**Kick-off: six-axis painting robot arm**

Job painters and car-part makers still spray by hand in solvent booths. They want an arm that carries a rotary atomizer, works safely in that air and reaches round a part. We will build 400 a year. It is a mid-priced industrial machine, so cost matters, but less than uptime.

**Performance**
- Payload 15 kg, with its centre of gravity up to 150 mm ahead of the tool face and 100 mm off its axis.
- Reach 2 m from the shoulder to the wrist centre. The wrist must also work as close as 0.5 m to the shoulder.
- At least 100°/s on the three large axes, and 300°/s on each wrist axis moved alone. The base sweeps at least 270°.
- The tool tilts at least 90° from the arm's line, in any direction.
- Repeatability ±0.5 mm at the tool.
- No more than 550 kg without floor plate and tool.

**Booth**
- Certifiable for Zone 1, with solvent vapour and overspray.
- No motor or encoder cable exposed to the spray.
- A clear way of at least 60 mm through the wrist for hoses. Some sites will hang theirs outside.
- Routine greasing must not open any electrical space.
- Hard stops on the three large axes must catch a runaway at full speed.

**Interfaces**
- Floor: six M20 anchors in two rows 600 mm apart, at 332 mm pitch.
- Tool face: 116 mm locating diameter, with six M6 and two 5 mm dowels on a 102 mm circle.
- The cabinet stands outside the booth and supplies 200 V three-phase. Plant air is 0.35 MPa or more.

**Our shop**
We are machine builders. There is no money for large dies, and we can't grind gear teeth after hardening. Two fitters with one hoist assemble each arm.

## Design

## What 15 kg at 2 m asks of the joints

The worst case is the arm stretched out level. I estimate the lower arm at 80 kg, elbow 55, upper arm 16 and wrist 14. About the shoulder:

9.81 × (80×0.4 + 55×1.0 + 16×1.5 + 14×2.0 + 15×2.3) ≈ 1,700 N m.

About the elbow, whose housing roughly balances itself, it is 9.81 × (16×0.5 + 14×1.0 + 15×1.3) ≈ 410 N m.

I name the axes S (base), L (shoulder), U (elbow), and R, B, T (wrist).

## Layout choices

| Choice | Taken | Alternative | Why it loses |
|---|---|---|---|
| Arm lengths | 1,000 + 1,000 mm | 1,200 + 800 | Folded to 25°, equal arms bring the wrist to 0.43 m from the shoulder. The others stop at 0.58 m, and the brief wants 0.5. |
| Wrist | Three rolls, with two bends of 50° | Two bends of 40° | They tilt the tool 80°, not 90°. |
| | | One crossed pitch axis | The hose takes its whole bend at one joint. |
| Wrist motors | In the elbow | At the wrist | 9 kg moved out 0.9 m adds 80 N m at both L and U, and takes electrics past the elbow. |
| Explosion protection | Rooms purged with air | Six flameproof motors | Each needs a heavy case and its own certified cable entry. |
| Cables | Through hollow reducers | Loops round solid ones | The loops hang in the spray. |

## One purged space, ending at the elbow

Base, turret, lower arm and elbow form one air space, held at no more than 0.4 bar. Air enters at the elbow and returns through the cable tubes to a valve on the base. The 10 mm motor plate, with an O-ring round each wrist gearbox, ends that space. No cable passes it, so upper arm and wrist hold no electrics.

## Large axes: offset motor, hollow reducer

A motor beside the axis drives a centre gear, which drives a hollow cycloidal reducer. This leaves a 54 mm way through S and L, and 34 mm through U. S and L share one unit. The reducers' own main bearings carry the arm; their moment rating must be confirmed with the supplier.

| Axis | Needs | Drive gives |
|---|---|---|
| S | Arm and load 270 kg m², motor's rotor through 189:1 some 110; together to 120°/s in 0.3 s: 2,700 N m | 4,900 peak |
| L | 1,700 N m held | 12.6 × 87/17 × 37 = 2,390; 1,900 after losses |
| U | 410 N m held | 4.9 × 81/17 × 32.5 = 760; 600 after losses |
| R | 147 N × 0.31 m = 46 N m | 1.9 × 16 × 78/19 = 125; 95 after losses |
| B | 147 N × 0.23 m = 34 N m | 95 |
| T | 147 N × 0.10 m = 15 N m | 0.64 × 16 × 68/17 = 41; 25 after losses |

At 120°/s the L motor turns 20 × 189.4 = 3,790 rpm. At 360°/s the R motor turns 60 × 65.7 = 3,940. Both may reach 5,000.

Twelve M12 join the lower arm to its reducer. Heavy washers spread their load to 125 MPa on the aluminium, or 70 kN each. Friction then holds 12 × 70 × 0.12 × 0.1 m = 10 kN m, twice the peak torque.

The lower arm's shank is a box about 200 × 124 mm with 12 mm walls. At 4,900 N m it sees about 16 MPa (section modulus some 300 cm³), where A356 hardened to T6 bears some 60 in fatigue, so strength doesn't set its size.

## Three drives round a 70 mm hole

Three shafts run down the upper arm to pinions, which drive spur rings on nested tubes. The outer tube turns the first housing. The middle one turns the second through a pair of 40-tooth bevels. The inner one turns the tool through two pairs of 30-tooth bevels. Crossed roller bearings of 8 mm section keep the nest slim. Plastic elbows carry the bore past the bevels and keep grease out of it.

Teeth are cut before hardening and stay as they are, so each mesh needs backlash. Gears taken as they come need 0.09 mm in a spur mesh and 0.12 in a bevel mesh. That makes 2.6 mm at the atomizer's bell, where ±0.5 allows 1.0. So the wrist's spur gears are paired by measured size after hardening and run with 0.05 mm, and shims close the bevels to 0.04. I estimate 4' of play at R, 6' at B and 10' at T. This costs sorting, and a worn pair is replaced together.

## Iron below, aluminium above

Elbow housing and upper arm hold some 20 kg of castings. In iron with the same walls they would add about 33 kg at 1.2 m, or 390 N m, and take L past its 1,900. Below the shoulder, weight costs L nothing.

| Pieces | Material | Process at 400 a year |
|---|---|---|
| Base, turret, gear housings | Ductile iron | Sand cast, machined: 1.5° general draft, 3 mm stock |
| Arms, elbow, dome, wrist housings, terminal box | Aluminium A356 | Sand cast, hardened to T6, machined; screwed caps and covers close the arms' core openings |
| Motor, connector and junction plates | 6061 | Laser-cut, then bored or tapped |
| Gear plate | 6061 | Milled from a block |
| R and B spur rings, wrist pinions | 16MnCr5 | Turned, hobbed, case-hardened; seats ground; paired by measured size |
| Bevels, wrist tubes, centre gears, T spur ring | 42CrMo4 | Turned, teeth cut, hardened; seats ground; T spur ring paired by measured size |
| Flat covers, foot ring, hose rail | Stainless or S235 | Laser-cut |
| Cable hood | Stainless | Laser-cut, folded, seams welded |
| Bore elbows | Acetal | Moulded in halves: 1,600 a year pay for one small mould |
| Gaskets | FKM | Laser-cut |

Reducers, motors, gearboxes, couplings, bearings, seals and plugs are bought.

## Cables inside, hoses by choice

The supply enters a terminal box on the base through Ex glands and is plugged inside it. Each power cable comes finished, with a slim plug. The largest is 34 mm across and passes an 18 mm cable in the 54 mm tube. Clamps on both sides of each large axis spread the twist.

Outside the glands the supply cables drop to the booth's floor, where they would lie in the spray. A stainless hood covers them for the first half metre. It slides on once the terminal box is closed, and two M6 hold it to the floor plate. It is open below and at both ends, so the purge air gets out. From there a covered steel duct, which ships with each arm and is cut on site, takes the cables to the booth's wall. The duct isn't drawn.

Hoses may enter the wrist through a capped 70 mm port in the upper arm. The bundle fitted here hangs outside.

## Stopping a runaway

For S, ears on the turret strike a padded 40 mm post. I estimate a blow of 98 kN. It lands 21.5 mm above the point where the socket grips the post: 2,110 N m ÷ 6.2 cm³ = 340 MPa in hardened steel. But at that force the 10 mm pad takes only some 98 × 10 ÷ 2 = 490 J, of 380 × 2.09² ÷ 2 = 830 J in motion. What the arm's flexing doesn't take of the rest makes the blow harder, so pad and post must be resized.

For L, a dog on the arm meets a 40 mm polyurethane buffer. At an estimated 67 kN its two 16 mm dowels see 67,000 ÷ 402 = 167 MPa in shear. Forward, L ends at 100°. At 130° the elbow's axis would lie 18 mm under a flat floor, and a software limit set on site can't catch a runaway. The dog meets the buffer at 102° and has pressed it home at 110°. The elbow's axis is then 625 − 1,000 × 0.342 = 283 mm up, and its housing reaches some 230 mm from there, so about 50 mm stay free. An upper arm that points down can still land first. That stays open, and needs a stop that limits U while L is forward. Over this stroke the arm's weight does 1,700 × 0.134 = 230 J. The 67 kN stand for the 500 J of its motion alone. The motor's rotor adds 110 × 2.09² ÷ 2 = 240 J, which makes 970 J, so the blow is harder. Buffer, dog and dowels must be recalculated for it before release, and the stop's test must include it. U has a smaller dog and buffers, whose blow is still to be calculated.

## Assembly and greasing

The S and L drives are built on the bench and hoisted into the turret as cartridges. The turret is screwed to the base from below, so this happens before the base is bolted down. Lower arm and elbow follow. The wrist goes into the upper arm on the bench, and each gearbox enters its coupling by itself. Cables are threaded before the covers go on, the largest plug first.

Nipples on the turret's neck and the elbow feed the large gears. Old grease leaves through plugs outside the purged space. The wrist has its own outside plugs.

## Check against the brief

| Target | Verdict |
|---|---|
| 15 kg at the given offsets | Drive torque met at U, R, B and T on estimated masses; not shown at L, whose 200 N m in hand must also carry the hoses hung outside, and these have yet to be weighed; moment on the reducers' and wrist's bearings to be tested |
| 2 m reach, 0.5 m close in | Met: 2.00 and 0.43 m |
| 100 and 300°/s | Met: 120 (U 125) and 360 |
| 270° sweep | Met: 300° |
| 90° tilt | Met: 100° |
| ±0.5 mm | Missed if the load reverses: at the bell, play gives 0.49 mm from R at 0.42 m, 0.58 from B at 0.33 m and 0.26 from T at 0.09 m. That is 1.3 against a band of 1.0 mm. S's motor gears alone add 0.13 at 2 m if S reverses too, before its reducer's own play. The wrist needs sprung gears or another way to take up its play. Whether the hardened teeth run free with so little backlash has to be measured |
| 550 kg | Met: 485 kg estimated |
| Zone 1 | To be tested, with motor heat in the closed rooms; the acetal elbows need an antistatic grade, as each bares some 130 cm² and group IIB allows 100 |
| No exposed motor or encoder cable | Met inside the arm and under the hood; open from there to the wall until the duct is drawn |
| 60 mm hose way | Met: 70 mm |
| Greasing from outside | Met |
| Runaway stops | Not shown: S's must be resized, L's recalculated and U's calculated, then all tested; on a flat floor L's forward buffer stops the elbow about 50 mm up, but an upper arm that points down can still land first |
| Anchors, tool face | Met: six M20, rows 600 mm apart, 332 pitch; 116 mm face, six M6 and two 5 mm dowels on 102 |
| Supply, plant air | Met by the drives' rating; purge flow to be tested |
| Mid price, uptime | Not costed, and no service life worked out; both need suppliers' figures for reducers, bearings and cables |
| No large dies, no tooth grinding | Met |
| Two fitters, one hoist | To be tested; the heaviest lift in assembly is base and turret together, some 320 kg |

I accept these trade-offs:
- The wrist axes are coupled, so their speeds together are held to about 455°/s.
- Hoses hung outside allow less than the wrist's full ±720°.
- L's buffers are renewed after a runaway.
- L ends at 100° forward, so an arm on a pedestal loses some low reach.

design.py (build123d, millimetres) builds the pieces and their assembly, and ends with product, the parts list, where each made piece names the folder of its shop programs. Its other words: bodies: what moves as one, the first standing still; joins: how the copies of a body hold; joints: a tree, each at 0 in the pose drawn; loops: pins that close a linkage; couples: gears, screws, belts and cables; cables: drawn only; order: each copy with the way it comes from, and how far; show: about six seconds of the product at work; stands: false if it is held, hung or bolted down; mounted: what a wall, door or bench holds; yearly: how many are made in a year; spec: the ratings, loads, sizes and flows of such a product; drives: what moves each axis; tools: tool points with their payload. Part 1 of 5:

FILE: design.py
"""Six-axis explosion-proof painting robot with a hollow three-roll wrist: 15 kg, 2 m reach."""
import math
from collections import namedtuple
from functools import cache
from types import SimpleNamespace as Sizes

from build123d import *


# ---- Axes and pose
SHOULDER_Z, LOWER_ARM, UPPER_ARM = 600, 1000, 1000
ARM_Y = -30  # the upper arm's plane, beside the S axis
OBLIQUE, WRIST_LINK = 50, 100  # the B axis to R and T, and its length between them
S_POSE, L_POSE, U_POSE, R_POSE, B_POSE, T_POSE = 24, 20.6, 19.4, -45, 46, -51  # U: below level
S_RANGE, L_RANGE, U_RANGE, WRIST_RANGE = (-150, 150), (-65, 100), (-150, 65), (-720, 720)  # L's forward buffer, pressed home at 110, holds the elbow off a flat floor
OVERRUN = 2  # L and U meet their buffers so many degrees past the range

# ---- Standard parts and shop sizes
PITCH = {3: 0.5, 4: 0.7, 5: 0.8, 6: 1, 8: 1.25, 10: 1.5, 12: 1.75, 16: 2, 20: 2.5}
CLEAR = {3: 3.4, 4: 4.5, 5: 5.5, 6: 6.6, 8: 9, 10: 11, 12: 13.5, 16: 17.5, 20: 22}  # ISO 273
HEAD = {3: (5.5, 2.5), 4: (7, 3), 5: (8.5, 4), 6: (10, 5), 8: (13, 6), 10: (16, 8), 12: (18, 10), 16: (24, 14)}  # ISO 4762: head, key
PORT, PORT_PITCH = 10, 1  # grease ports, M10 x 1
STOCK, EDGE, DRAFT = 3, 0.5, 1.5  # machining stock on castings, lead-in chamfer, degrees of draft
LEAD, SEAL_LEAD, LEAD_SLOPE = 1, 1.7, math.tan(math.radians(30))  # the length of a fit's lead-in, and of one that a seal or a heavy unit passes
GASKET_T, GASKET_W, GASKET_STEP = 1.5, 4, 1.2  # a gasket lies in a step inside the screws: its cover seats on metal and squeezes it 20%
REDUCER_PLAY, MOTOR_PLAY, DOWEL_GRIP = 0.16, 0.08, 0.02  # on the diameter of the bore, as the bought part keeps its size
MODULE, PINION_TEETH, BACKLASH = 1.5, 17, 0.08  # the main drives' spur gears; the backlash comes off each gear
# The wrist's teeth are cut before they are hardened. A spur mesh has 0.05 of backlash and closes at 0.07 of radial error: pilots and centres take 0.04, and
# pairing by measured size must hold the quench's part to 0.03. A bevel mesh is shimmed to 0.04. With the gearboxes, R has 4' of play, B 6' and T 10'
WRIST_BACKLASH, BEVEL_BACKLASH = 0.025, 0.02
PINION_R, PINION_NECK, HOB_CLEAR = MODULE * (PINION_TEETH + 2) / 2, 10, 15  # radii; the hob runs out over a shoulder no higher than the last

# ---- Floor plate and base
PLATE_X, PLATE_W, PLATE_T, PLATE_R = (-345, 430), 700, 25, 30
ANCHORS, ANCHOR_HOLE = [(x, y) for x in (-292, 40, 372) for y in (-300, 300)], 26
# The hood over the supply cables; y and z from the booth's floor. Its lower edge clears the base's heel and an anchor, and steps down beside the floor plate
HOOD_X, HOOD_HALF, HOOD_T = -200, 83, 2
HOOD_SIDE = [(200, 82), (322, 82), (322, PLATE_T), (352, PLATE_T), (352, 1), (700, 1), (700, 42), (560, 42), (450, 294), (200, 294)]
HOOD_ROOM = [(190, -10), (710, -10), (710, 40), (558.7, 40), (448.7, 292), (190, 292)]
BASE_BACK, BASE_FRONT, BASE_HALF, BASE_H, BASE_ARC = -318, 110, 195, 310, 155
BASE_RIM, BASE_EDGE, BASE_FOOT, BASE_BACK_T, WEB_Y, WEB_T = 14, 5, 24, 18, 145, 14
DRUM_R, DRUM_TOP, DRUM_BORE, DRUM_FLOOR, DRUM_UNDER = 180, 320, 150, 243, 162
ARCH_HALF, ARCH_H, ARCH_R = 124, 192, 60
WEB_HOLE = (-40, 88, 60)  # x, z, radius
TERMINAL_X, TERMINAL_Z, TERMINAL_WALL = (-300, -122), (92, 296), 14  # the room in the base's rear
DUCT_HALF, DUCT_Z = 28, 186  # cable duct under the S reducer
SIDE_COVER_AT, SIDE_COVER, SIDE_COVER_R, SIDE_WINDOW, COVER_T = (-200, 187), 184, 30, 138, 3
BOLT_X, BOLT_Y, BOLT_PITCH, BOLT_PAD_R, POCKET_DRAFT = -250, 172, 95, 17, 1.1
FLOOR_BOLTS = [(BOLT_X + BOLT_PITCH * k, y) for k in range(4) for y in (-BOLT_Y, BOLT_Y)]
WALL_BOLTS = [(y, 65 + 102 * k) for k in range(3) for y in (-BOLT_Y, BOLT_Y)]
HEEL_HALF, HEEL_H = 245, 115
STOP_X, STOP_D, STOP_PAD_D, STOP_TOP, STOP_Z = -248, 40, 60, 390, 360
# The post stands in the bore of a pedestal, and the ears strike it just above. A runaway at full speed and reach is a blow of 98 kN: 340 MPa
STOP_SOCKET = 54
DRUM_PORT, INDEX_ANGLE = (300, -69), 315  # z and bearing of the plug that drains the drum; where the index marks of S, L and U lie on their seats

# ---- Main drives; z runs from the face under the reducer's case toward its output. Reducers and motors have the sizes of their class, not of one maker
LARGE = Sizes(flange=176, flange_t=37, head_z=14, circle=328, screws=16, screw=12, spigot=140, spigot_z=-10, case=145, case_z=84,
              carrier=120, carrier_z=-6, out_z=92, out_circle=200, out_screw=12, out_spread=(-27, -9, 9, 27), ratio=37,
              tube=30, bearing=(80, 100, 10), tube_seal=(60, 80, 8), teeth=87, gear_z=(-36, -14), key=(10, 8, 20), room=100, floor=-40, back=-64,
              motor_z=-95, shaft_z=-60, hub_z=-52, hub_seal=(40, 55, 7), shaft_key=(8, 7, 20), end_screw=(6, 55), washer=(30, 6, 13))
SMALL = Sizes(flange=111, flange_t=18, head_z=18, circle=204, screws=12, screw=8, spigot=91, spigot_z=-8, case=93, case_z=53,
              carrier=78, carrier_z=-4, out_z=60, out_circle=122, out_screw=10, out_spread=(-25, 0, 25), ratio=32.5,
              tube=20, bearing=(55, 72, 9), tube_seal=(40, 52, 7), teeth=81, gear_z=(-25, -11), key=(6, 6, 14), room=91, floor=-28, back=-50,
              motor_z=-70, shaft_z=-44, hub_z=-40, hub_seal=(32, 47, 7), shaft_key=(6, 6, 14), end_screw=(5, 40), washer=(25, 4, 10.5))
# Tightened to 125 MPa under their heavy washers, the carrier screws hold 10 kN m at L and 3.2 at U by friction; a dowel keeps the zero.
CARRIER_DOWEL, CASE_DOWEL, GREASE_WAY, GREASE_PIPE = (10, 24), (8, 45), 8, (14, 68)
HUB_NEEDLE, HUB_NEEDLE_Z = (40, 47, 16), -74  # carries the S or L pinion's hub, which spares the motor's shaft
TUBE_WALL, TUBE_FLANGE, TUBE_FLANGE_T, PILOT = 3, 14, 4, 4
LIP_R, MOUNT_R, MOUNT_T, MOUNT_SPIGOT = 186, 180, 24, 152  # the gear housing, whose rim is the turret's lip
BIG_MOTOR = Sizes(side=130, corner=162, flange_t=12, spigot=110, circle=145, screw=8, shaft=24, out=35, stator=165, brake=50, encoder=40, cap=80)
MID_MOTOR = Sizes(side=100, corner=130, flange_t=10, spigot=95, circle=115, screw=6, shaft=19, out=26, stator=120, brake=42, encoder=33, cap=66)
WRIST_MOTOR = Sizes(side=60, corner=80, flange_t=7, spigot=50, circle=70, screw=5, shaft=14, out=28, stator=98, brake=34, encoder=26, cap=52)
LARGE.motor, SMALL.motor = BIG_MOTOR, MID_MOTOR
BIG_MOTOR.plug, MID_MOTOR.plug, WRIST_MOTOR.plug = (44, 42, 80, 34), (28, 28, 56, 20), (20, 24, 30, 14)  # wide, high, long, nose
T_MOTOR = Sizes(**vars(WRIST_MOTOR) | {"stator": 56})  # the short one of the same frame
SMALL_PLUG, LEAD_PLUG, TRUNK_PLUG, SOCKET_H = (14, 11, 22, 8), (12, 16, 14, 9), (18, 30, 24, 14), 3  # of the encoders, and on the power splitter
# Each power cable comes finished and tested, with a slim plug at the base's end, and is threaded that end first, the largest plug before the others:
# 34 across beside one cable in the S tube's 54; in the elbow tube's 34 the trunk's 26, and then U's 20 beside the trunk
FEED_PLUGS, SIGNAL_PLUG = {"S": (28, 35, 28, 24), "L": (28, 35, 28, 24), "U": (13, 24, 18, 11), "wrist": TRUNK_PLUG}, (16, 28, 16, 13)
BOARD, BOARD_CORNER, BOARD_T, BOARD_HOLES, STANDOFF_H = (50, 70), 2, 1.6, (40, 60), 10
BOARD_SOCKETS = {"in": (10, 21), "out": (-10, 21), "battery": (17, 9), 1: (10, -11), 2: (-10, -11), 3: (10, -21), 4: (-10, -21)}
# Every line of the harness is clamped on both sides of each axis: in the base, over S, behind L, half way up the lower arm and behind U
LINE_D = {"S": 18, "L": 18, "U": 13, "wrist": 13.5, "air": 8, "signal": 8, "arm signal": 7, "battery": 4}
BASE_LANES = {"S": (-46, 9), "L": (0, 9), "U": (-46, -35), "wrist": (0, -35), "air": (-16, 48), "signal": (-46, 51), "battery": (-6, 55)}
S_LANES = {"S": (-0.5, -15.5), "L": (-14, 2), "U": (4, 2), "wrist": (4, 17.5), "air": (-9.5, 18.5), "signal": (-15.5, -13.5), "battery": (-17, 15)}
ARM_LANES = {"U": (5, 7.5), "wrist": (5, -7.5), "air": (-7, 5), "arm signal": (-7.5, -5)}
GUIDE_LANES = {"arm signal": (-32.5, 10), "air": (-21, 10), "U": (0, 10), "wrist": (24, 10)}
CLAMP_LANES, GRIP_T = {"arm signal": (-11.5, 36), "air": (-9, 25), "U": (-7, 9), "wrist": (8, 9)}, 14
GRIPS = {"Base": Sizes(lanes=BASE_LANES, outline=[(3, -38, 12), (3, 50, 12), (-47, 48, 12), (-49, -38, 12)], posts=[(22, 45), (-47, -57)], lift=45),
         "S": Sizes(lanes=S_LANES, outline=[(0, 0, 30)], posts=[(0, 56), (0, -56)], lift=15),
         "L": Sizes(lanes=ARM_LANES, outline=[(0, 0, 20)], posts=[(0, 56), (0, -56)], lift=15),
         "U": Sizes(lanes=ARM_LANES, outline=[(0, 0, 20)], posts=[(26, -33), (-26, 33)], lift=100)}

# ---- Turret and dome; an outline is a string drawn tight round circles (x, y, radius)
S_SEAT_Z, L_SEAT_Y, NECK_R, NECK_BLEND, TURRET_WALL, TURRET_RING = 360, 196, 176, 30, 12, 40
DOME_AT, DOME_SLOPE, RIM_W, RIM_T, DOME_FLANGE, DOME_WALL, DOME_SCREWS = (0, -40, 640), 40, 20, 22, 10, 5, 18
DOME_RIM = [(135, -93, 110), (40, 35, 183), (-15, 35, 183), (-45, -68, 135)]
BOWL = [(6, DOME_RIM),
        (-60, [(135, -93, 107), (55, 25, 162), (-30, 25, 162), (-50, -70, 128)]),
        (-120, [(130, -93, 96), (75, 10, 124), (-50, 10, 122), (-58, -75, 108)]),
        (-165, [(125, -90, 66), (90, 0, 80), (-60, 0, 80), (-62, -78, 74)]),
        (-186, [(115, -85, 30), (95, -5, 35), (-62, -5, 35), (-64, -78, 32)])]
DOME = [(0, [(135, -93, 92), (40, 35, 165), (-15, 35, 165), (-45, -68, 117)]),
        (40, [(130, -88, 84), (45, 25, 152), (-15, 25, 152), (-47, -66, 112)]),
        (75, [(122, -80, 72), (52, 15, 122), (-10, 15, 122), (-44, -64, 94)]),
        (96, [(115, -72, 52), (58, 8, 86), (-2, 8, 86), (-22, -64, 60)]),
        (103, [(105, -62, 25), (62, 0, 48), (10, 0, 48), (-5, -58, 29)])]
EAR_X, EAR_Y, EAR_T, EAR_Z = (-194, 234), 77, 26, (374, 452)  # the front pair meets the S stop 1 degree past the range; the rear pair clears it by 4
NECK_PORTS, NECK_PORT_Z, NECK_BOSS, NECK_BORE = (-108, -50), 436, (32, 52, 10), MOUNT_SPIGOT + 5  # L and S are greased here
# A dog has its bearing on the lower arm, half the angle between its flanks, and its buffers (wide, high, long). L's runaway, stretched out with 15 kg, is 500 J:
# its buffer takes that in 23 mm and 67 kN, to which the arm's weight adds some 230 J. Two dowels carry the blow at 170 MPa of shear, and its tipping puts 28 kN on a screw (56 proof).
L_DOG = Sizes(at=249, half=13, r=(184, 218), t=51, buffer=(34, 40, 40), neck_r=189, neck_t=15, holes_r=205, screws=33, dowels=12, dowel=(16, 50))
U_DOG, U_LUG_RISE = Sizes(at=90, half=8, r=(128, 163), t=24, y=96, buffer=(30, 16, 20)), 5
TURRET_PAD = (212, (100, 124), (556, 606))  # the block ahead of the dome: x of its face, y, z

# ---- Lower arm; rows are z, half width, near face, far face, half width of the near face
SHANK = [(110, 140, 158, 344, 100), (260, 120, 148, 326, 82), (420, 108, 136, 278, 71), (580, 101, 124, 248, 67), (760, 100, 115, 238, 66), (950, 102, 114, 232, 66)]
SHANK_WIDEST, SHANK_CHAMFER, SHANK_R, SHANK_WALL = 200, 36, 15, 12
FOOT_Y, FOOT_R, FOOT_BACK, FOOT_OPENING, ARM_WEB = 184, 209, 352, 118, 20
FOOT_RING_T, FOOT_RING_CIRCLE, FOOT_RING_SCREWS, FOOT_SEAL = 5, 400, 22, (360, 384, 12)
HEAD_Y, HEAD_R, HEAD_BACK, HEAD_OPENING = 110, 129, 240, 80
ARM_COVER_LAP, ARM_COVER_T, SHANK_CAP_Z, ZERO_MARK_T = 22, 6, 538, 2
CLAMP, GUIDE, GUIDE_PLAY, CLAMP_Y, CLAMP_SCREW_Z = (52, 16, 42), (78, 16, 20), 2, 236, 17  # the harness is held in the shank, and turns freely in a guide at each end
LUG_T, LUG_LENGTH, EARTH_WASHER, EARTH_BOSS = 1, 19, (11, 0.7, 6.4), 2  # earth lugs on their bosses
CAPS = {"large": 92, "middle": 78, "small": 66, "vent": 36}
CAP_LAP, CAP_T, CAP_PLUG = 11, 2, 5
SHANK_BOSSES, ZERO_PADS = (262, 765), ((250, 140), (795, 106))  # z of the side bosses, for lifting eyes; z and y of the zero marks' pads
HOSE_RAIL_Z, HOSE_RAIL_X, HOSE_RAIL_LEAN, HOSE_RAIL = 420, 115, 4, (240, 36, 6)

# ---- Elbow housing, its cover, and the upper arm; x runs along the arm
U_SEAT_Y, U_BOSS_R, ELBOW_WALL, ELBOW_FRONT, MOTOR_PLATE_T = 136, 122, 8, 196, 10
ELBOW_RIM_Y, ELBOW_SLANT, ELBOW_RIM_W, ELBOW_RIM_T, ELBOW_FLANGE, ELBOW_COVER_WALL, ELBOW_SCREWS = -82, 20, 17, 18, 8, 5, 14
ELBOW_RIM = [(46, -14, 130), (-112, 62, 45), (-112, -104, 45)]
ELBOW_BAND = [(STOCK, 1), (-12, 1), (-24, 9)]  # height and inset of the band under the rim, which walls the cover screws' threads
ELBOW_TUB = [(-88, 20, ELBOW_RIM),  # y, slant, outline
             (0, 8, [(32, -6, 128), (-146, 64, 44), (-100, -98, 45)]),
             (75, 0, [(10, -2, 127), (-172, 66, 42), (-86, -90, 45)]),
             (122, 0, [(0, 0, 112), (-166, 64, 28), (-80, -82, 32)])]
ELBOW_COVER = [(-82, 20, [(46, -14, 115), (-112, 62, 30), (-112, -104, 30)]),
               (-103, 14.5, [(42.5, -14, 113), (-109, 61, 29.5), (-109, -103, 29.5)]),
               (-124, 9, [(39, -14, 111), (-106, 60, 29), (-106, -102, 29)]),
               (-156, 0, [(31, -14, 104), (-104, 56, 29), (-104, -99, 29)]),
               (-171, -3, [(23, -14, 93), (-99, 52, 24), (-99, -95, 24)]),
               (-177, -3, [(12, -14, 72), (-86, 40, 15), (-86, -79, 15)])]
SNOUT = [(66, -66, 52), (66, 66, 52), (-72, 66, 52), (-72, -66, 52)]  # y, z, radius
CAST_SNOUT = [SNOUT[0], (67.5, 0, 52), *SNOUT[1:3], (-73.5, 0, 52), SNOUT[3]]  # its sides are drafted from the parting
ARM_SCREWS = [(y, s * z) for y, z in ((-101, 87), (-72, 105), (70, 105), (103, 72)) for s in (1, -1)]
ARM_DOWELS = [(-113, 72), (88, -90)]
JUNCTION = [(14, 28, 4), (14, 86, 4), (-28, 86, 4), (-101, 80, 4), (-101, 28, 4)]  # the plate's upper edge falls away from the housing's cast rim
JUNCTION_Y, JUNCTION_T, JUNCTION_POSTS, JUNCTION_LIFT = 57, 4, [(-62, 52), (10, 76), (10, 40)], 120
ELBOW_LUGS = [(128, -20, 64, 50, 140), (128, -20, 64, 40, -160), (18, -20, 64, 36, -170)]  # x, y, length, width, z of the end
ARM_ROOT, ARM_FLANGE, ARM_TIP, ARM_WALL, ARM_CREASE = ELBOW_FRONT + MOTOR_PLATE_T, 16, 853, 7, 10
ROOT_SEAT_D, ROOT_SEAT_REACH, ROOT_SEAT_STOCK = 80, 7.5, 2  # the root screws' seats are side-milled from the flange's edge, so far past each screw
TIP_WALL, GEAR_FLANGE_T = 6, 5  # the gear plate's flange lies between arm and wrist
ARM = [(ARM_ROOT + 4, 115, 120, 59), (360, 112, 115, 55), (540, 104, 106, 50), (700, 95, 97, 46), (ARM_TIP + STOCK, 85, 88, 42)]  # x, radius, flat side, its half height
ARM_CAPS = [("vent", 250), ("large", 330), ("small", 730), ("middle", 802)]
ARM_PADS = [(498, 40, 112), (718, 76, 100)]  # x, length, top: for the thin mast and the regulator
HOSE_PORT = (740, 96)  # x and y of the capped way into the wrist's bore, on the far side
TALL_MAST, THIN_MAST, MAST_FOOT = (22, 260), (14, 175), (64, 50, 15)
BRACKET_X, BRACKET_W, BRACKET_Z, BRACKET_T, BRACKET_Y = 714, 38, (-36, -130), 5, -100
REGULATOR, REGULATOR_FOOT = (56, 44, 150), (76, 50, 8)

# ---- Wrist; z runs along R from where B meets it, along B from there, and along T from where B meets T
BORE_R, WRIST_R, WRIST_BEND = 35, 73, 80
WRIST_BACK, WRIST_WALL_Z, WRIST_NOSE, R_SEAM, R_JOINT = ARM_TIP + GEAR_FLANGE_T - UPPER_ARM, -94, -78, -70, -50
WRIST_PAD, WRIST_COVER, WRIST_COVER_T, WRIST_WINDOW = (57, 88), (112, 56), 5, (80, 28)
SLIM, TUBE_BEARING, FLANGE_BEARING = (110, 126, 8), (80, 96, 8), (90, 106, 8)
# At peak torque the R and B pinions put 2.2 kN on a needle bearing (5.1 static) and 1.7 on a front bearing (2.4). T's small motor at its current limit gives
# 59 N m before losses: 2.2 kN on the overhung pinion's front bearing (8.3), 0.9 on its rear one (1.5), and 49 MPa on the ring's three keys.
PINION_BEARING, FRONT_BEARING, T_FRONT_BEARING, NEEDLE, PINION_SEAL = (12, 24, 6), (12, 28, 8), (12, 24, 16), (10, 14, 10), (12, 19, 5)
WRIST_SEAL, FLANGE_SEAL, TUBE_SEAL = (115, 123, 4), (95, 103, 4), (80, 96, 9)
SEAT, LAND, SHOULDER_BORE = SLIM[0] / 2, WRIST_SEAL[0] / 2, 61.2
NIP, CAP_PILOT = 0.2, 2  # a cap or a gear stands this clear of its housing, so that its screws clamp the bearing's ring, which centres it
SHIM = 0.5  # nominal: each is picked from graded thicknesses, to set a bevel's mesh or to take out a bearing's end play
WRIST_GEARS = {"R": Sizes(teeth=78, pinion=19, at=-116, z=-111, width=16, bearing=FRONT_BEARING),  # 360 MPa at the root at peak torque
               "B": Sizes(teeth=78, pinion=19, at=-64, z=-131, width=16, bearing=FRONT_BEARING),
               "T": Sizes(teeth=68, pinion=17, at=180, z=-140, width=8, bearing=T_FRONT_BEARING)}
GEAR_PLATE_T, GEAR_PLATE_R, WRIST_PILOT, PINION_OVER = 30, 71.5, 26, 0.5
BEVEL_MODULE, B_BEVEL, T_BEVEL = 3, (40, 54.5, 60.5), (30, 40.2, 45)  # teeth, inner and outer radius
LINER = Sizes(r=37.2, leg=30, seat=39.5, rib=1.5, groove=3, ring=2.62)  # an elbow that carries the bore past each pair of bevels
WRIST_PORT_Z, WRIST_PORT_R, R_MARK = -110, 80.5, 101
CONE = 90 - OBLIQUE / 2
B_BEARING_Z, B_SEAM, B_HOUSING_R, B_BEND, NUT_THREAD, NUT_PITCH = 48, 65, 64, 68, 138, 1.5
T_FACE, CAP_W, FLANGE_Z = 42, 7.5, 62
FLANGE_D, FLANGE_CIRCLE = 116, 102
WRIST_SCREWS = [a - 90 for a in (55, 72, 108, 132, 156, 180, 204, 228, 252, 288, 305)]
GEARBOX = Sizes(d=58, flange_t=10, length=80, shaft=16, out=30, key=(5, 5, 20), ratio=16, ring=(55, 2), ring_z=5.4)
# From gearbox to pinion the reversing 39 N m passes by friction alone; the plain 12 mm ends see 115 MPa, against an endurance of 250.
SHAFT_D, SHAFT_TAPER, TAIL_SPACER = 20, 12, (12, 16, 22)
CLAMP_COUPLING, SLIT = Sizes(d=29, length=45, screw=4, offset=9, seat=3, screws=(6, 17, 28, 39)), 1.5
JAW_COUPLING = Sizes(d=55, hub=30, ring=16, gap=18, spider=14, eye=27, jaws=4, jaw=24, screw=6, offset=15, seat=8, screws=(-17, -31))  # size 24; a jaw's width is in degrees
ADAPTER_R, ADAPTER_T, ATOMIZER_SHIFT, ATOMIZER_EAR, ATOMIZER_EAR_TURN = 64, 10, (0, 24), 74, 45
ATOMIZER_PORTS, PORT_LENGTH = [(x, 73) for x in (14, 2, -10, -22)], 16  # paint, turbine air, shaping air, high voltage
ATOMIZER_R, ATOMIZER_BODY, ATOMIZER_KNEE, ATOMIZER_HEAD_R, ATOMIZER_BEND, ATOMIZER_NOSE, ATOMIZER_FLANGE = 58, 186, 234, 44, 60, 55, 11
ATOMIZER_VENT, ATOMIZER_DRAIN, DRAIN_LENGTH = (135, 10), (195, 80), 36  # z and bearing of its weep hole, and of its drain's fitting

# ---- Frames of the links, and of the faces on them
FLIP, TO_Y, TO_X = Rot(180, 0, 0), Rot(-90, 0, 0), Rot(0, 90, 0)
BASE = Pos(0, 0, PLATE_T)
TURRET = BASE * Rot(0, 0, S_POSE)
LOWER = TURRET * Pos(0, 0, SHOULDER_Z) * Rot(0, L_POSE, 0)
UPPER = LOWER * Pos(0, ARM_Y, LOWER_ARM) * Rot(0, U_POSE - L_POSE, 0)
WRIST_SEAT = Pos(UPPER_ARM, 0, 0) * TO_X
WRIST = UPPER * WRIST_SEAT
B_AXIS, T_AXIS = Rot(0, OBLIQUE, 0), Pos(0, 0, WRIST_LINK) * Rot(0, -OBLIQUE, 0)
ROLL = WRIST * Rot(0, 0, R_POSE)
BEND = ROLL * B_AXIS * Rot(0, 0, B_POSE)
TWIST = BEND * T_AXIS * Rot(0, 0, T_POSE)
TOOL = TWIST * Pos(0, 0, FLANGE_Z)
ATOMIZER_SEAT = Pos(*ATOMIZER_SHIFT, ADAPTER_T)
NOZZLE = Pos(0, 0, ATOMIZER_KNEE) * Rot(0, ATOMIZER_BEND, 0) * Pos(0, 0, ATOMIZER_NOSE)
S_SEAT = Pos(0, 0, S_SEAT_Z) * FLIP
L_SEAT, L_OUT = Pos(0, L_SEAT_Y, SHOULDER_Z) * TO_Y * Rot(0, 0, 180), Pos(0, L_SEAT_Y, 0) * TO_Y * Rot(0, 0, 90)
U_SEAT, U_OUT = Pos(0, U_SEAT_Y, 0) * TO_Y * Rot(0, 0, 142), Pos(0, U_SEAT_Y + ARM_Y, LOWER_ARM) * TO_Y * Rot(0, 0, -90)
DOME_SEAT = Pos(*DOME_AT) * Rot(DOME_SLOPE, 0, 0)


# ======== Sketches, patterns and machined features
def polar(r, degrees):
    return r * math.cos(math.radians(degrees)), r * math.sin(math.radians(degrees))


def evenly(count, first=0):
    return [first + 360 * k / count for k in range(count)]


def up(z, x=0, y=0):
    return Pos(x, y, z)


def down(z, x=0, y=0):
    return Pos(x, y, z) * FLIP


def across(x):
    return Plane.YZ.offset(x).location


def slanted(y, slant):
    return Pos(0, y, 0) * Rot(0, 0, -slant) * Rot(90, 0, 0)


def radial(r, z, angle):
    return Rot(0, 0, angle) * Pos(r, 0, z) * TO_X


def circle_of(face, diameter, angles):
    return [face * Pos(*polar(diameter / 2, a)) for a in angles]


def corners_of(face, length, width):
    return [face * Pos(i * length / 2, j * width / 2) for i in (-1, 1) for j in (-1, 1)]


def on(frame, places, lift=0):
    return [frame * place * up(lift) for place in places]


def between(rows, x, column):
    """A link's size at x, from the rows on either side."""
    a, b = next((a, b) for a, b in zip(rows, rows[1:]) if x <= b[0])
    return a[column] + (b[column] - a[column]) * (x - a[0]) / (b[0] - a[0])


def oblong(length, width, radius, x=0, y=0):
    return [(x + i * (length / 2 - radius), y + j * (width / 2 - radius), radius) for i, j in ((1, -1), (1, 1), (-1, 1), (-1, -1))]


def outline(circles, inset=0):
    """The face inside a string drawn tight round circles, which are listed anticlockwise."""
    circles = [(x, y, r - inset) for x, y, r in circles]
    if len(circles) == 1:
        return Face(Wire.make_circle(circles[0][2], Plane((*circles[0][:2], 0))))
    pairs = list(zip(circles, circles[1:] + circles[:1]))
    normals = [math.degrees(math.atan2(b[1] - a[1], b[0] - a[0]) - math.acos((a[2] - b[2]) / math.dist(a[:2], b[:2]))) for a, b in pairs]
    edges = []
    for k, (a, b) in enumerate(pairs):
        turn = (normals[k] - normals[k - 1]) % 360
        arc = [Vector(*a[:2]) + Vector(*polar(a[2], normals[k - 1] + turn * t)) for t in (0, 0.5, 1)]
        edges += [Edge.make_three_point_arc(*arc), Edge.make_line(arc[2], Vector(*b[:2]) + Vector(*polar(b[2], normals[k])))]
    return Face(Wire(edges))


def lofted(sections, ruled=False):
    return Solid.make_loft([section.outer_wire() for section in sections], ruled)


def prism(face, circles, height, inset=0, draft=0):
    """An outline drawn up from a face, leaning in by the draft."""
    if draft:
        return lofted([face * outline(circles, inset), face * up(height) * outline(circles, inset + abs(height) * math.tan(math.radians(draft)))], True)
    return face * Solid.extrude(outline(circles, inset), (0, 0, height))


def drafted(parting, circles, above, below, draft=DRAFT):
    """An outline on a mould's parting, drawn up and down and leaning in both ways."""
    return lofted([parting * up(z) * outline(circles, abs(z) * math.tan(math.radians(draft))) for z in sorted({-below, 0, above})], True)


def rod(face, radius, height):
    return face * Solid.make_cylinder(radius, height)


def broken(profile, edge=EDGE):
    """A half section (radius, z), anticlockwise, with a lead-in chamfer on each square outer corner; a third number sets a corner's own."""
    points = []
    for a, b, c in zip(profile[-1:] + profile[:-1], profile, profile[1:] + profile[:1]):
        u, v = Vector(b[0] - a[0], b[1] - a[1]), Vector(c[0] - b[0], c[1] - b[1])
        size = b[2] if len(b) > 2 else edge * (min(u.length, v.length) > 2.2 * edge)
        u, v = u.normalized(), v.normalized()
        if size and b[0] > 0 and u.cross(v).Z > 0.99:
            points += [(b[0] - size * u.X, b[1] - size * u.Y), (b[0] + size * v.X, b[1] + size * v.Y)]
        else:
            points.append(b[:2])
    return points


def half_section(profile, edge=EDGE):
    return Face(Wire.make_polygon([(r, 0, z) for r, z in broken(profile, edge)]))


def turned(face, profile):
    return face * Solid.revolve(half_section(profile, 0), 360, Axis.Z)


def sleeve(inner, outer, z0, z1):
    return [(inner, z0), (outer, z0), (outer, z1), (inner, z1)]


def groove(radius, floor, z0, z1):
    return [(radius, z0, 0), (floor, z0), (floor, z1), (radius, z1, 0)]


# Each feature lies on a face whose z points out of the metal.
Holes = namedtuple("Holes", "name places d depth kind through pitch flat", defaults=("drill", False, None, False))  # kind: drill, ream or tap; flat: its floor
Spots = namedtuple("Spots", "name places d height")  # counterbores and spot faces, from their floor up
Recess = namedtuple("Recess", "name face circles height cored fit lead", defaults=(None, False, 0))  # from its floor up; cored: the width of that floor
Facing = namedtuple("Facing", "name face circles height band", defaults=(None,))  # a face that is open all round
Spigot = namedtuple("Spigot", "name face d outer height lead", defaults=(LEAD,))  # a round boss that is left standing


def tapped(name, places, d, depth, through=False, pitch=None):
    return Holes(name, places, d, depth, "tap", through, pitch or PITCH[d])


def clearance(name, places, d, depth):
    return Holes(name, places, CLEAR[d], depth, through=True)


def bore(name, face, d, height, cored=None, fit=False, lead=LEAD):
    return Recess(name, face, [(0, 0, d / 2)], height, cored, fit, lead * fit)


def grease_holes(places, depth):
    return tapped("grease ports", places, PORT, depth, True, PORT_PITCH)


def index_mark(place):
    """One of two dimples that line up at an axis's zero. They tell the motor's turn, and its encoder the rest"""
    return Holes("index mark", [place], 2, 0.5)


def earth_boss(seat):
    return prism(seat * up(-EARTH_BOSS - 1), [(0, 0, 9)], EARTH_BOSS + 3, draft=8)


def earth_cuts(seat):
    """The spot face is masked, and stays bare."""
    return [Spots("earth seat", [seat], 22, 3), tapped("earth screw", [seat], 6, 13)]


def dog_outline(dog, inner=None, corner=3):
    """A stop dog on the x axis; its flanks point to the axis that it turns about."""
    h = math.radians(dog.half)
    side = [(x, x * math.tan(h) - corner / math.cos(h), corner) for x in (dog.r[1] - corner, (inner or dog.r[0]) + corner)]
    return side + [(x, -y, r) for x, y, r in side[::-1]]


def stop_faces(axis, dog, limits):
    """Where a dog's flanks come to rest, with x along the flank, and the side of y on which the buffer lies."""
    return [(axis * Rot(0, 0, dog.at + limit + side * (dog.half + OVERRUN)), side) for limit, side in zip(sorted(limits), (-1, 1))]


def stop_lug(face, side, dog, r, width, height, heel=None, corner=3):
    """It stands behind the buffer. Its far end is drawn in, to its heel or to the circle that the other link leaves free."""
    near, far = dog.buffer[2] + corner, dog.buffer[2] + width - corner
    back = [(heel, far)] if heel else [(math.sqrt((r[1] - corner) ** 2 - far ** 2), far), (r[0] + corner, far)]
    corners = [(r[1] - corner, near), *back, (r[0] + corner, near)]
    return prism(face, [(x, side * y, corner) for x, y in corners[::side]], -height)


def buffer_seats(faces, dog):
    return [face * Pos(sum(dog.r) / 2 + 2, side * dog.buffer[2], -dog.buffer[1] / 2) * Rot(90 * side, 0, 0) for face, side in faces]


def grip_posts(name):
    return [Pos(*post) for post in GRIPS[name].posts]


def lead_in(f):
    """The wall of a bore or a spigot from its floor up, with its lead-in."""
    r, flare = (f.d / 2, -f.lead * LEAD_SLOPE) if isinstance(f, Spigot) else (f.circles[0][2], f.lead * LEAD_SLOPE)
    return [(r, 0), (r, f.height - f.lead), (r + flare, f.height)]


def pilot_of(holes):
    """The drill that goes first, and how much deeper it goes in a blind hole."""
    if holes.kind == "tap":
        return round(holes.d - holes.pitch + 0.01, 1), 2 * holes.pitch
    return (round(holes.d - (0.2 if holes.d < 13 else 0.5), 1), 0.6) if holes.kind == "ream" else (holes.d, 0)


def hole_section(holes):
    r, depth = holes.d / 2, holes.depth
    if holes.through:
        return sleeve(0, r, -depth, 0)
    pilot, extra = pilot_of(holes)[0] / 2, pilot_of(holes)[1]
    return [(0, -depth - extra - 0.6 * pilot * (not holes.flat)), *([(pilot, -depth - extra), (pilot, -depth)] if extra else []), (r, -depth), (r, 0), (0, 0)]


def machine(features):
    """Cuts the features from the part that is being built."""
    holes = []
    for f in features:
        if isinstance(f, Holes):
            holes += [turned(place, hole_section(f)) for place in f.places]
        elif isinstance(f, Spots):
            add([rod(place, f.d / 2, f.height) for place in f.places], mode=Mode.SUBTRACT)
        elif isinstance(f, Spigot):
            add(turned(f.face, [(f.outer / 2, 0), (f.outer / 2, f.height), *lead_in(f)[::-1]]), mode=Mode.SUBTRACT)
        elif isinstance(f, Recess) and f.lead:
            add(turned(f.face, [(0, 0), *lead_in(f), (0, f.height)]), mode=Mode.SUBTRACT)
        else:
            add(prism(f.face, f.circles, f.height), mode=Mode.SUBTRACT)
    if holes:
        add(holes, mode=Mode.SUBTRACT)


def involute(pitch_radius, radius):
    """The angle by which a 20 degree flank has drawn back between the pitch circle and this radius."""
    angles = [math.acos(min(1, pitch_radius * math.cos(math.radians(20)) / r)) for r in (radius, pitch_radius)]
    return math.degrees(math.tan(angles[0]) - angles[0] - math.tan(angles[1]) + angles[1])


def spur_gaps(teeth, z0, z1, backlash):
    """The tooth gaps of a spur gear; one tooth points along x."""
    r = MODULE * teeth / 2
    root, base, tip = r - 1.25 * MODULE, r * math.cos(math.radians(20)), r + 1.15 * MODULE
    half = math.degrees((math.pi * MODULE / 2 + backlash) / (2 * r))
    start = max(root, base)
    with BuildSketch(Plane.XY.offset(z0)) as gap:
        with BuildLine():
            ends = []
            for side in (1, -1):
                flank = [polar(q, side * (half + involute(r, q))) for q in (root, start, (2 * r + start + tip) / 4, tip)]
                ThreePointArc(*flank[1:])
                if base > root:
                    Line(*flank[:2])
                ends.append(flank)
            Line(ends[0][0], ends[1][0])
            Polyline(ends[0][3], (tip + MODULE, 0), ends[1][3])
        make_face()
    cutter = Solid.extrude(gap.sketch.face(), (0, 0, z1 - z0))
    return [Rot(0, 0, a) * cutter for a in evenly(teeth, 180 / teeth)]


def bevel_flank(teeth):
    """Foot, middle and top of a bevel flank on the back cone, as (across, above the pitch cone)."""
    r = BEVEL_MODULE * teeth / 2 / math.cos(math.radians(CONE))
    half = math.degrees((math.pi * BEVEL_MODULE / 2 + BEVEL_BACKLASH) / (2 * r))
    points = [polar(q, half + involute(r, q)) for q in (r - 0.85 * BEVEL_MODULE, r, r + 0.9 * BEVEL_MODULE)]
    return [(y, x - r) for x, y in points]


def bevel_plane(r):
    way = Vector(math.sin(math.radians(CONE)), 0, -math.cos(math.radians(CONE)))
    return Plane(way * (r / way.X), x_dir=(0, 1, 0), z_dir=way)


def bevel_section(teeth, r):
    """A tooth gap at pitch radius r of a bevel ring that lies below its apex and looks up; its round root is the ball mill's"""
    k = r / (BEVEL_MODULE * teeth / 2)
    flank = [(k * u, k * v) for u, v in bevel_flank(teeth)]
    right, left = (Edge.make_three_point_arc(*[(side * u, v) for u, v in flank]) for side in (1, -1))
    root = Edge.make_tangent_arc(right @ 0, -(right % 0), left @ 0)
    return bevel_plane(r) * Face(Wire([right, Edge.make_line(right @ 1, left @ 1), left, root]))


@cache
def bevel_gaps(bevel):
    teeth, inner, outer = bevel
    gap = lofted([bevel_section(teeth, r) for r in (inner - 2, outer + 3)], True)
    return [Rot(0, 0, a) * gap for a in evenly(teeth)]


def bevel_tips(bevel, side=-1, apex=0):
    """The outer and the inner end of a bevel ring's tip cone, as (radius, z)."""
    teeth, inner, outer = bevel
    rise = math.atan(0.8 * math.sin(math.radians(CONE)) * 2 / teeth)
    return [(r, apex + side * r / math.tan(math.radians(CONE) + rise)) for r in (outer, inner)][::-side]


def key_place(shaft_r, z, key):
    """Where a DIN 6885 key lies on a shaft along z: on the floor of its seat."""
    return Pos(shaft_r - 0.6 * key[1], 0, z) * TO_X


def key_outline(key):
    return [(s * (key[2] - key[0]) / 2, 0, key[0] / 2) for s in (1, -1)]


def keyway_top(bore_r, key):
    return bore_r + 0.4 * key[1] + 0.2


def keyway(bore_r, key, z0, z1):
    return Solid.make_box(keyway_top(bore_r, key), key[0], z1 - z0, Plane((0, -key[0] / 2, z0)))


def make_turned(profile, features=()):
    with BuildPart() as piece:
        revolve(half_section(profile), Axis.Z)
        machine(features)
    return piece.part


def make_flat(circles, thickness, holes=(), window=None):
    """A piece cut from sheet; holes are (places, diameter)."""
    with BuildPart() as piece:
        with BuildSketch():
            add(outline(circles))
            if window:
                add(outline(window), mode=Mode.SUBTRACT)
            for places, diameter in holes:
                with Locations(*places):
                    Circle(diameter / 2, mode=Mode.SUBTRACT)
        extrude(amount=thickness)
    return piece.part


def inside(circles, inset):
    return [(x, y, r - inset) for x, y, r in circles]


def gasket_step(seat, opening):
    return Recess("gasket step", seat * up(-GASKET_STEP), inside(opening, -GASKET_W - 0.3), GASKET_STEP, GASKET_W + 2)


def gasket(opening):
    return inside(opening, -GASKET_W), GASKET_T, (), opening


def rim_screws(circles, inset, count):
    line = outline(circles, inset).outer_wire()
    return [Pos(line.position_at((k + 0.5) / count)) for k in range(count)]


# ======== Patterns of the main drives
def centres(drive):
    return MODULE * (drive.teeth + PINION_TEETH) / 2


def case_screws(drive, z):
    return circle_of(up(z), drive.circle, evenly(drive.screws, 180 / drive.screws))


def carrier_screws(drive, lift=0):
    return circle_of(up(drive.out_z + lift), drive.out_circle, [a + b for a in evenly(3) for b in drive.out_spread])


def carrier_dowel(drive):
    return up(drive.out_z, *polar(drive.out_circle / 2, 60))


def grease_outlet(drive, lift=0):
    """Fresh grease enters the gear room, and drives the old through the reducer and out here."""
    return up(drive.out_z + lift, *polar(drive.out_circle / 2, 300))


def cartridge_screws(z):
    return circle_of(down(z), LARGE.circle, (90, 270))


def case_dowel(z):
    return down(z, -LARGE.circle / 2)


def tube_screws(drive, lift=0):
    return circle_of(up(drive.out_z + lift), 2 * drive.tube + TUBE_FLANGE, evenly(3))


def motor_screws(motor, face):
    return circle_of(face, motor.circle, evenly(4, 45))


def gear_room(drive, seat):
    """What is machined between a reducer and its motor."""
    (_, bearing_d, bearing_w), (tube_d, seal_d, seal_w), motor = drive.bearing, drive.tube_seal, drive.motor
    pad, seal_z = seat * down(drive.motor_z, centres(drive)), drive.floor - bearing_w - seal_w - 2
    return [bore("gear room", seat * up(drive.floor), 2 * drive.room - 1, -drive.floor),
            bore("reducer spigot", seat * up(drive.spigot_z - 1), 2 * drive.spigot + REDUCER_PLAY, 1 - drive.spigot_z, drive.spigot - drive.room + 5, True, SEAL_LEAD),
            bore("centre bearing seat", seat * up(drive.floor - bearing_w), bearing_d, bearing_w, fit=True),
            bore("bearing relief", seat * up(drive.floor - bearing_w - 1), bearing_d - 7, 1),
            bore("tube seal seat", seat * up(seal_z), seal_d, seal_w + 1, fit=True),
            bore("cable way", seat * down(seal_z + 1), tube_d + 7, seal_z - drive.motor_z + STOCK + 2),
            bore("pinion way", seat * down(drive.floor + 1, centres(drive)), drive.hub_seal[0] + 4, drive.floor + 1 - drive.motor_z),
            bore("motor spigot", pad * up(-4), motor.spigot + MOTOR_PLAY, 4, fit=True),
            bore("pinion seal seat", pad * up(-5 - drive.hub_seal[2]), drive.hub_seal[1], drive.hub_seal[2] + 1, fit=True),
            tapped("motor screws", motor_screws(motor, pad), motor.screw, 2 * motor.screw)]


def carrier_seat(drive, out, web, seat_d):
    """What is machined where a link sits on a reducer's carrier."""
    return [bore("carrier pilot", out * down(drive.out_z), 2 * drive.carrier + REDUCER_PLAY, PILOT + 1, drive.carrier - drive.tube - TUBE_FLANGE, True, SEAL_LEAD + 1),
            Spots("carrier screw seats", on(out, [*carrier_screws(drive, web), grease_outlet(drive, web)]), seat_d, 5),
            clearance("carrier screws", [p * FLIP for p in on(out, carrier_screws(drive))], drive.out_screw, web),
            Holes("carrier dowel", [out * carrier_dowel(drive) * FLIP], CARRIER_DOWEL[0] + DOWEL_GRIP, CARRIER_DOWEL[1] / 2 + 1, "ream"),
            grease_holes([out * grease_outlet(drive) * FLIP], web)]


# ======== Floor plate and base
FLOOR_PLATE = oblong(PLATE_X[1] - PLATE_X[0], PLATE_W, PLATE_R, sum(PLATE_X) / 2)
HOOD_SEATS = [up(PLATE_T, HOOD_X + x, 336) for x in (-96, 96)]
FLOOR_PLATE_CUTS = [tapped("base bolts", [up(PLATE_T, x, y) for x, y in FLOOR_BOLTS], 16, PLATE_T, True), tapped("hood screws", HOOD_SEATS, 6, 12)]


def make_floor_plate():
    with BuildPart() as plate:
        add(make_flat(FLOOR_PLATE, PLATE_T, [(ANCHORS, ANCHOR_HOLE)]))
        machine(FLOOR_PLATE_CUTS)
    return plate.part


def hood_block(points, half):
    return across(HOOD_X - half) * Solid.extrude(Face(Wire.make_polygon([(y, z, 0) for y, z in points])), (0, 0, 2 * half))


def make_cable_hood():
    """It is open below and at both ends, which lets the purge air out."""
    with BuildPart() as hood:
        add(hood_block(HOOD_SIDE, HOOD_HALF))
        add(hood_block(HOOD_ROOM, HOOD_HALF - HOOD_T), mode=Mode.SUBTRACT)
        add([prism(seat, oblong(28, 24, 1), HOOD_T) for seat in HOOD_SEATS])
        machine([clearance("screws", on(Pos(), HOOD_SEATS, HOOD_T), 6, HOOD_T)])
    return hood.part


SIDES = [Rot(90, 0, 0), Rot(90, 0, 0) * Rot(0, 180, 0)]  # near and far, seen from outside
SIDE_SEATS = [Pos(SIDE_COVER_AT[0], 0, SIDE_COVER_AT[1]) * side * up(WEB_Y + 2) for side in SIDES]
SIDE_OUTLINE, SIDE_OPENING = oblong(SIDE_COVER, SIDE_COVER, SIDE_COVER_R), oblong(SIDE_WINDOW, SIDE_WINDOW, SIDE_COVER_R)
SIDE_SCREWS, CONNECTOR_SCREWS = circle_of(Pos(), 166, evenly(4)) + corners_of(Pos(), 150, 150), [Pos(40, 83), Pos(-40, -83)]
STOP_SEAT, EYE_PAD, RATING_SEAT = up(STOP_Z, STOP_X), up(DRUM_TOP, -282, -162), up(BASE_H, -232, -100)
RATING_PLATE, PAD_PLATE = oblong(56, 80, 6), oblong(54, 40, 8)
EARTH_SEAT, BASE_WEB = up(BASE_FOOT - 3, -228, -209), S_SEAT_Z - LARGE.out_z - DRUM_FLOOR - 1.5
BASE_CUTS = [
    *[Facing("foot", down(0, -104, s * 186), oblong(440, 136, 10), STOCK + 2) for s in (1, -1)],
    clearance("floor bolts", [down(0, x, y) for x, y in FLOOR_BOLTS], 16, BASE_FOOT + 3),
    *carrier_seat(LARGE, S_SEAT, BASE_WEB, HEAD[LARGE.out_screw][0] + 4), *earth_cuts(EARTH_SEAT), Spots("earth lead's way", [EARTH_SEAT * Pos(0, -13)], 22, 3),
    Facing("stop seat", STOP_SEAT, [(0, 0, 37)], STOCK + 2), bore("stop socket", STOP_SEAT * up(-STOP_SOCKET), STOP_D, STOP_SOCKET, fit=True),
    tapped("stop post", [STOP_SEAT * up(-STOP_SOCKET)], 10, 20),
    tapped("drum drain", [radial(DRUM_R, *DRUM_PORT)], PORT, DRUM_R - DRUM_BORE, True, PORT_PITCH), index_mark(radial(DRUM_R, DRUM_TOP - 5, -INDEX_ANGLE)),
    Facing("bracket pad", EYE_PAD, oblong(66, 52, 12), STOCK + 1), tapped("shipping bracket", [EYE_PAD], 10, 14),
    Recess("rating plate", RATING_SEAT, inside(RATING_PLATE, -0.5), 6),
    clearance("wall bolts", [Pos(BASE_BACK, y, z) * Rot(0, -90, 0) for y, z in WALL_BOLTS], 16, BASE_BACK_T + 4),
    Holes("heel holes", [Pos(BASE_BACK, s * 222, 55) * Rot(0, -90, 0) for s in (1, -1)], 10, BASE_BACK_T + 3, through=True),
    *[cut for seat in SIDE_SEATS for cut in (Recess("cover seat", seat, inside(SIDE_OUTLINE, -3), STOCK + 1, 38), gasket_step(seat, SIDE_OPENING),
                                             tapped("cover screws", on(seat, SIDE_SCREWS), 6, 10.5))],
    *[Recess("bolt pads", Pos(BOLT_X + 1.5 * BOLT_PITCH, 0, BASE_FOOT) * side * up(BOLT_Y - BOLT_PAD_R), oblong(3 * BOLT_PITCH + 62, 24, 11, 0, 12), 2 * BOLT_PAD_R + 2, STOCK) for side in SIDES],
    tapped("connector plate", on(SIDE_SEATS[1], CONNECTOR_SCREWS), 4, 8)]


def base_side(y, inset=0, foot=0, back=0):
    """The base's side view, on the plane at y."""
    x0, x1, z0, z1 = BASE_BACK + back, BASE_FRONT - inset, foot, BASE_H - inset
    with BuildSketch(Plane.XZ.offset(-y)) as side:
        Polygon((x0, z0), (x1, z0), (x1, z1), (x0, z1), align=None)
        corner = side.vertices().sort_by_distance((x1, z1, 0))
        fillet(corner[0], BASE_ARC - inset)
        if back:
            fillet([side.vertices().sort_by_distance(v)[0] for v in corner[1:]], 8)
    return side.sketch.face()


def block(x, y, z, radius, draft=0):
    """A block between limits, rounded along x; the draft widens it downward."""
    spread = (z[1] - z[0] - 2 * radius) * math.tan(math.radians(draft))
    corners = oblong(y[1] - y[0], z[1] - z[0], radius, sum(y) / 2, sum(z) / 2)
    return prism(across(x[0]), [(u + side * spread, v, r) for (u, v, r), side in zip(corners, (1, 0, 0, -1))], x[1] - x[0])


def side_pocket(s):
    """Its walls are drafted, and each bolt has a pad."""
    rim, lean, carrier_z = math.tan(math.radians(DRAFT)), math.tan(math.radians(POCKET_DRAFT)), S_SEAT_Z - LARGE.out_z
    with BuildPart() as pocket:
        add(lofted([base_side(s * y, BASE_RIM + (BASE_HALF - y) * rim, BASE_FOOT + (WEB_Y - y) * lean, BASE_BACK_T + (WEB_Y - y) * lean) for y in (WEB_Y, BASE_HALF + 20)], True))
        fillet(pocket.faces().sort_by(Axis.Y)[0 if s > 0 else -1].edges(), 6)
        add(turned(up(carrier_z), [(0, -10), (DRUM_BORE - 10, -10), (DRUM_BORE + 10, -6), (DRUM_BORE + 10, 44), (0, 44)]), mode=Mode.SUBTRACT)
        floor = Pos(0, s * BOLT_Y, BASE_FOOT) * Rot(-s * POCKET_DRAFT, 0, 0) * up(STOCK - 0.5)
        add([prism(floor, [(x, 0, BOLT_PAD_R), (x, -s * 30, BOLT_PAD_R + 1)], -6) for x, y in FLOOR_BOLTS if y > 0], mode=Mode.SUBTRACT)
        back = Pos(BASE_BACK + BASE_BACK_T, s * BOLT_Y) * Rot(0, 0, s * POCKET_DRAFT) * across(3)
        add([prism(back, [(0, z, BOLT_PAD_R - 1), (-s * 30, z, BOLT_PAD_R)], -6) for y, z in WALL_BOLTS if y > 0], mode=Mode.SUBTRACT)
    return pocket.part


def heel_section(y, toe, top):
    lean = (abs(y) - BASE_HALF) * math.tan(math.radians(DRAFT))
    x, z = BASE_BACK + BASE_BACK_T - 1 - lean, BASE_FOOT - 1 - lean
    return Face(Wire.make_polygon([(u, y, v) for u, v in ((BASE_BACK, lean - STOCK), (toe, lean - STOCK), (toe, z), (x, z), (x, top), (BASE_BACK, top))]))

@cache
def base_skin():
    """The mould parts in the base's middle plane, and the outside is drafted from there."""
    crown, arch_z = BASE_HALF * math.tan(math.radians(1.2)), ARCH_H - ARCH_R
    with BuildPart() as skin:
        add(lofted([base_side(-BASE_HALF, foot=-STOCK), base_side(0, -crown, -STOCK - crown), base_side(BASE_HALF, foot=-STOCK)], True))
        fillet([edge for edge in skin.edges() if abs(edge.center().Y) > BASE_HALF - 1 and edge.center().Z > 0 and edge.center().X > BASE_BACK + 1], BASE_EDGE)
        revolve(half_section([(0, arch_z - 12), (DRUM_R - 17, arch_z - 12), (DRUM_R, ARCH_H - 10), (DRUM_R, DRUM_TOP), (0, DRUM_TOP)], 0), Axis.Z)
        add(turned(STOP_SEAT, [(0, BASE_H - STOP_Z), (38, BASE_H - STOP_Z), (33, STOCK + 2), (0, STOCK + 2)]) & drafted(TO_Y, oblong(100, 2 * (STOP_Z + STOCK + 1), 5, STOP_X), 40, 40))
        add(prism(EYE_PAD * up(STOCK), oblong(60, 46, 10), -20, draft=-3))
        for s in (1, -1):
            add(side_pocket(s), mode=Mode.SUBTRACT)
            add(lofted([heel_section(s * BASE_HALF, -185, HEEL_H), heel_section(s * HEEL_HALF, -255, 70)], True))
        add([prism(seat * up(-3), SIDE_OUTLINE, STOCK + 3, draft=3) for seat in SIDE_SEATS])
    return skin.part


def web_holes():
    return [prism(Pos(WEB_HOLE[0], 0, WEB_HOLE[1]) * side * up(WEB_Y + 7), [(0, 0, WEB_HOLE[2])], -40, draft=DRAFT) for side in SIDES]


@cache
def base_arch():
    """The open underside, with the cable duct hanging in it."""
    front, half = TERMINAL_X[1] + TERMINAL_WALL, (-ARCH_HALF, ARCH_HALF)
    with BuildPart() as arch:
        add([block((front, 230), half, (-100, ARCH_H), ARCH_R, DRAFT), block((BASE_BACK - 10, front), half, (-100, TERMINAL_Z[0] - TERMINAL_WALL), 20, DRAFT)])
        add(turned(Pos(), [(0, 140), (DRUM_UNDER - 4, 140), (DRUM_UNDER - 7, DRUM_FLOOR - 6), (DRUM_UNDER - 12, DRUM_FLOOR), (0, DRUM_FLOOR)])
            & block((front, 200), (5 - ARCH_HALF, ARCH_HALF - 5), (100, 260), 5, DRAFT))
        add(block((front - 20, DUCT_HALF + 20), (-DUCT_HALF - 12, DUCT_HALF + 12), (DUCT_Z - 10, DRUM_FLOOR + 20), 14, -DRAFT), mode=Mode.SUBTRACT)
    return arch.part


@cache
def terminal_room():
    """With its two windows, and the duct to the S axis."""
    inner, top = WEB_Y - WEB_T, S_SEAT_Z - LARGE.out_z - 8
    with BuildPart() as room:
        add(block(TERMINAL_X, (-inner, inner), TERMINAL_Z, 10))
        add([rod(up(DRUM_FLOOR + 10), DRUM_BORE + 16, 100),
             turned(STOP_SEAT, [(0, -STOP_SOCKET - 34), (24, -STOP_SOCKET - 34), (50, -STOP_SOCKET - 8), (0, -STOP_SOCKET - 8)])], mode=Mode.SUBTRACT)
        add(block((TERMINAL_X[1] - 16, DUCT_HALF + 10), (-DUCT_HALF, DUCT_HALF), (DUCT_Z, DRUM_FLOOR + 4), 8))
        add([rod(down(top), DUCT_HALF - 1, 27), block((-50, 0), (2 - DUCT_HALF, DUCT_HALF - 2), (DRUM_FLOOR - 10, top), 8)])  # room for the cables' bends
        add([prism(seat * up(STOCK), SIDE_OPENING, -30) for seat in SIDE_SEATS])
    return room.part


def drum_bowl():
    floor = S_SEAT_Z - LARGE.out_z + PILOT
    return turned(Pos(), [(0, floor - 18), (DUCT_HALF, floor - 18), (49, floor - 16), (51, floor), (DRUM_BORE, floor), (DRUM_BORE + 3, DRUM_TOP + 1), (0, DRUM_TOP + 1)])


@cache
def base_casting():
    with BuildPart() as base:
        add(base_skin())
        for hollow in (base_arch(), web_holes(), terminal_room(), drum_bowl()):
            add(hollow, mode=Mode.SUBTRACT)
    return base.part


def make_machined(casting, features):
    with BuildPart() as piece:
        add(casting)
        machine(features)
    return piece.part


def make_base():
    return make_machined(base_casting(), BASE_CUTS)


# ======== Turret and shoulder dome
S_FACE, L_FACE = S_SEAT * up(-MOUNT_T), L_SEAT * up(-MOUNT_T)
DOME_HOLES = rim_screws(DOME_RIM, 9, DOME_SCREWS)
NECK_SEATS = [radial(NECK_R + 10, NECK_PORT_Z, a) for a in NECK_PORTS]
L_STOPS = stop_faces(L_FACE * Rot(0, 0, 180) * up(-1), L_DOG, L_RANGE)
EAR_ENDS = [Pos(x, y, sum(EAR_Z) / 2) * Rot(0, math.copysign(90, x), 0) for x in EAR_X for y in (EAR_Y, -EAR_Y)]  # four M12 swivel eyes lift the whole robot
TURRET_CUTS = [
    *[cut for face, r in ((S_FACE, LIP_R + 3), (L_FACE, FOOT_R)) for cut in (
        bore("gear housing face", face, 2 * r, 14, r - MOUNT_SPIGOT + 8),
        bore("gear housing bore", face * up(-TURRET_RING - 2), 2 * MOUNT_SPIGOT, TURRET_RING + 2, 6, True, SEAL_LEAD),
        tapped("reducer screws", on(face, case_screws(LARGE, 0)), LARGE.screw, 21), Holes("case dowel", [face * case_dowel(0) * FLIP], CASE_DOWEL[0] + DOWEL_GRIP, 12, "ream"))],
    Facing("dome seat", DOME_SEAT, inside(DOME_RIM, -4), 8, RIM_W + 10), gasket_step(DOME_SEAT, inside(DOME_RIM, RIM_W)), tapped("dome screws", on(DOME_SEAT, DOME_HOLES), 6, 13),
    grease_holes(NECK_SEATS, 34), tapped("lifting eyes", EAR_ENDS, 12, 22)]


@cache
def turret_skin():
    neck_z, drum_y = S_SEAT_Z + MOUNT_T - STOCK, L_SEAT_Y - MOUNT_T + STOCK
    under_rim = Plane(DOME_SEAT * up(-2))
    neck = rod(up(neck_z), NECK_R, SHOULDER_Z - neck_z).split(under_rim, Keep.BOTTOM)
    bowl = lofted([DOME_SEAT * up(z) * outline(circles) for z, circles in BOWL])
    with BuildPart() as skin:
        add([neck, bowl])
        fillet([edge for edge in new_edges(neck, bowl, combined=skin.part) if (edge @ 0.5).Z < SHOULDER_Z - 5], NECK_BLEND)
        for lean in (DRAFT, -DRAFT):
            split(bisect_by=Plane(slanted(drum_y - 0.3, lean)), keep=Keep.TOP)
        add(rod(L_FACE * down(STOCK), MOUNT_R, drum_y - 20).split(under_rim, Keep.BOTTOM))
        for y in (EAR_Y, -EAR_Y):
            for x in EAR_X:
                add(prism(across(x), oblong(EAR_T, EAR_Z[1] - EAR_Z[0], 4, y, sum(EAR_Z) / 2), math.copysign(110, x) - x, draft=-DRAFT))
        for seat in NECK_SEATS:
            add(prism(seat, oblong(*NECK_BOSS), -20, draft=-8))
        add(prism(across(EAR_X[1] - 14), oblong(2 * EAR_Y, 16, 4, 0, EAR_Z[0] + 21), NECK_R - 11 - EAR_X[1], draft=-DRAFT))  # both front ears share the stop's blow
        x, y, z = TURRET_PAD
        add(prism(across(x), oblong(y[1] - y[0], z[1] - z[0], 4, sum(y) / 2, sum(z) / 2), -50, draft=-DRAFT))
        lug_sides = drafted(across(0), oblong(L_DOG.buffer[1] + 8, 4 * FOOT_R, 8, L_STOPS[0][0].position.Y - L_DOG.buffer[1] / 2, SHOULDER_Z), 230, 230, 1.1)
        add([stop_lug(face * up(5), side, L_DOG, (MOUNT_R - 24, L_DOG.r[1] + 4), 88, L_DOG.buffer[1] + 10, 124) & lug_sides for face, side in L_STOPS])
    return skin.part


@cache
def turret_room():
    r, neck_z = NECK_BORE, S_SEAT_Z + MOUNT_T
    with BuildPart() as room:
        add(lofted([DOME_SEAT * up(max(z + 1, BOWL[-1][0] + TURRET_WALL) + 6 * (k == 3)) * outline(circles, TURRET_WALL) for k, (z, circles) in enumerate(BOWL)]))
        add(rod(up(neck_z + TURRET_RING), r, 120) & block((-200, 200), (-200, L_SEAT_Y - MOUNT_T - TURRET_RING), (300, 700), 5))
        add(rod(L_FACE * down(-TURRET_RING), r - 2, 110))
        split(bisect_by=Plane(DOME_SEAT * up(-RIM_T)), keep=Keep.BOTTOM)
        add(prism(DOME_SEAT * up(-RIM_T - 1), DOME_RIM, RIM_T + 12, RIM_W))
        for face in (S_FACE, L_FACE):
            add(rod(face * up(-TURRET_RING - 2), MOUNT_SPIGOT - STOCK, TURRET_RING + 20))
    return room.part
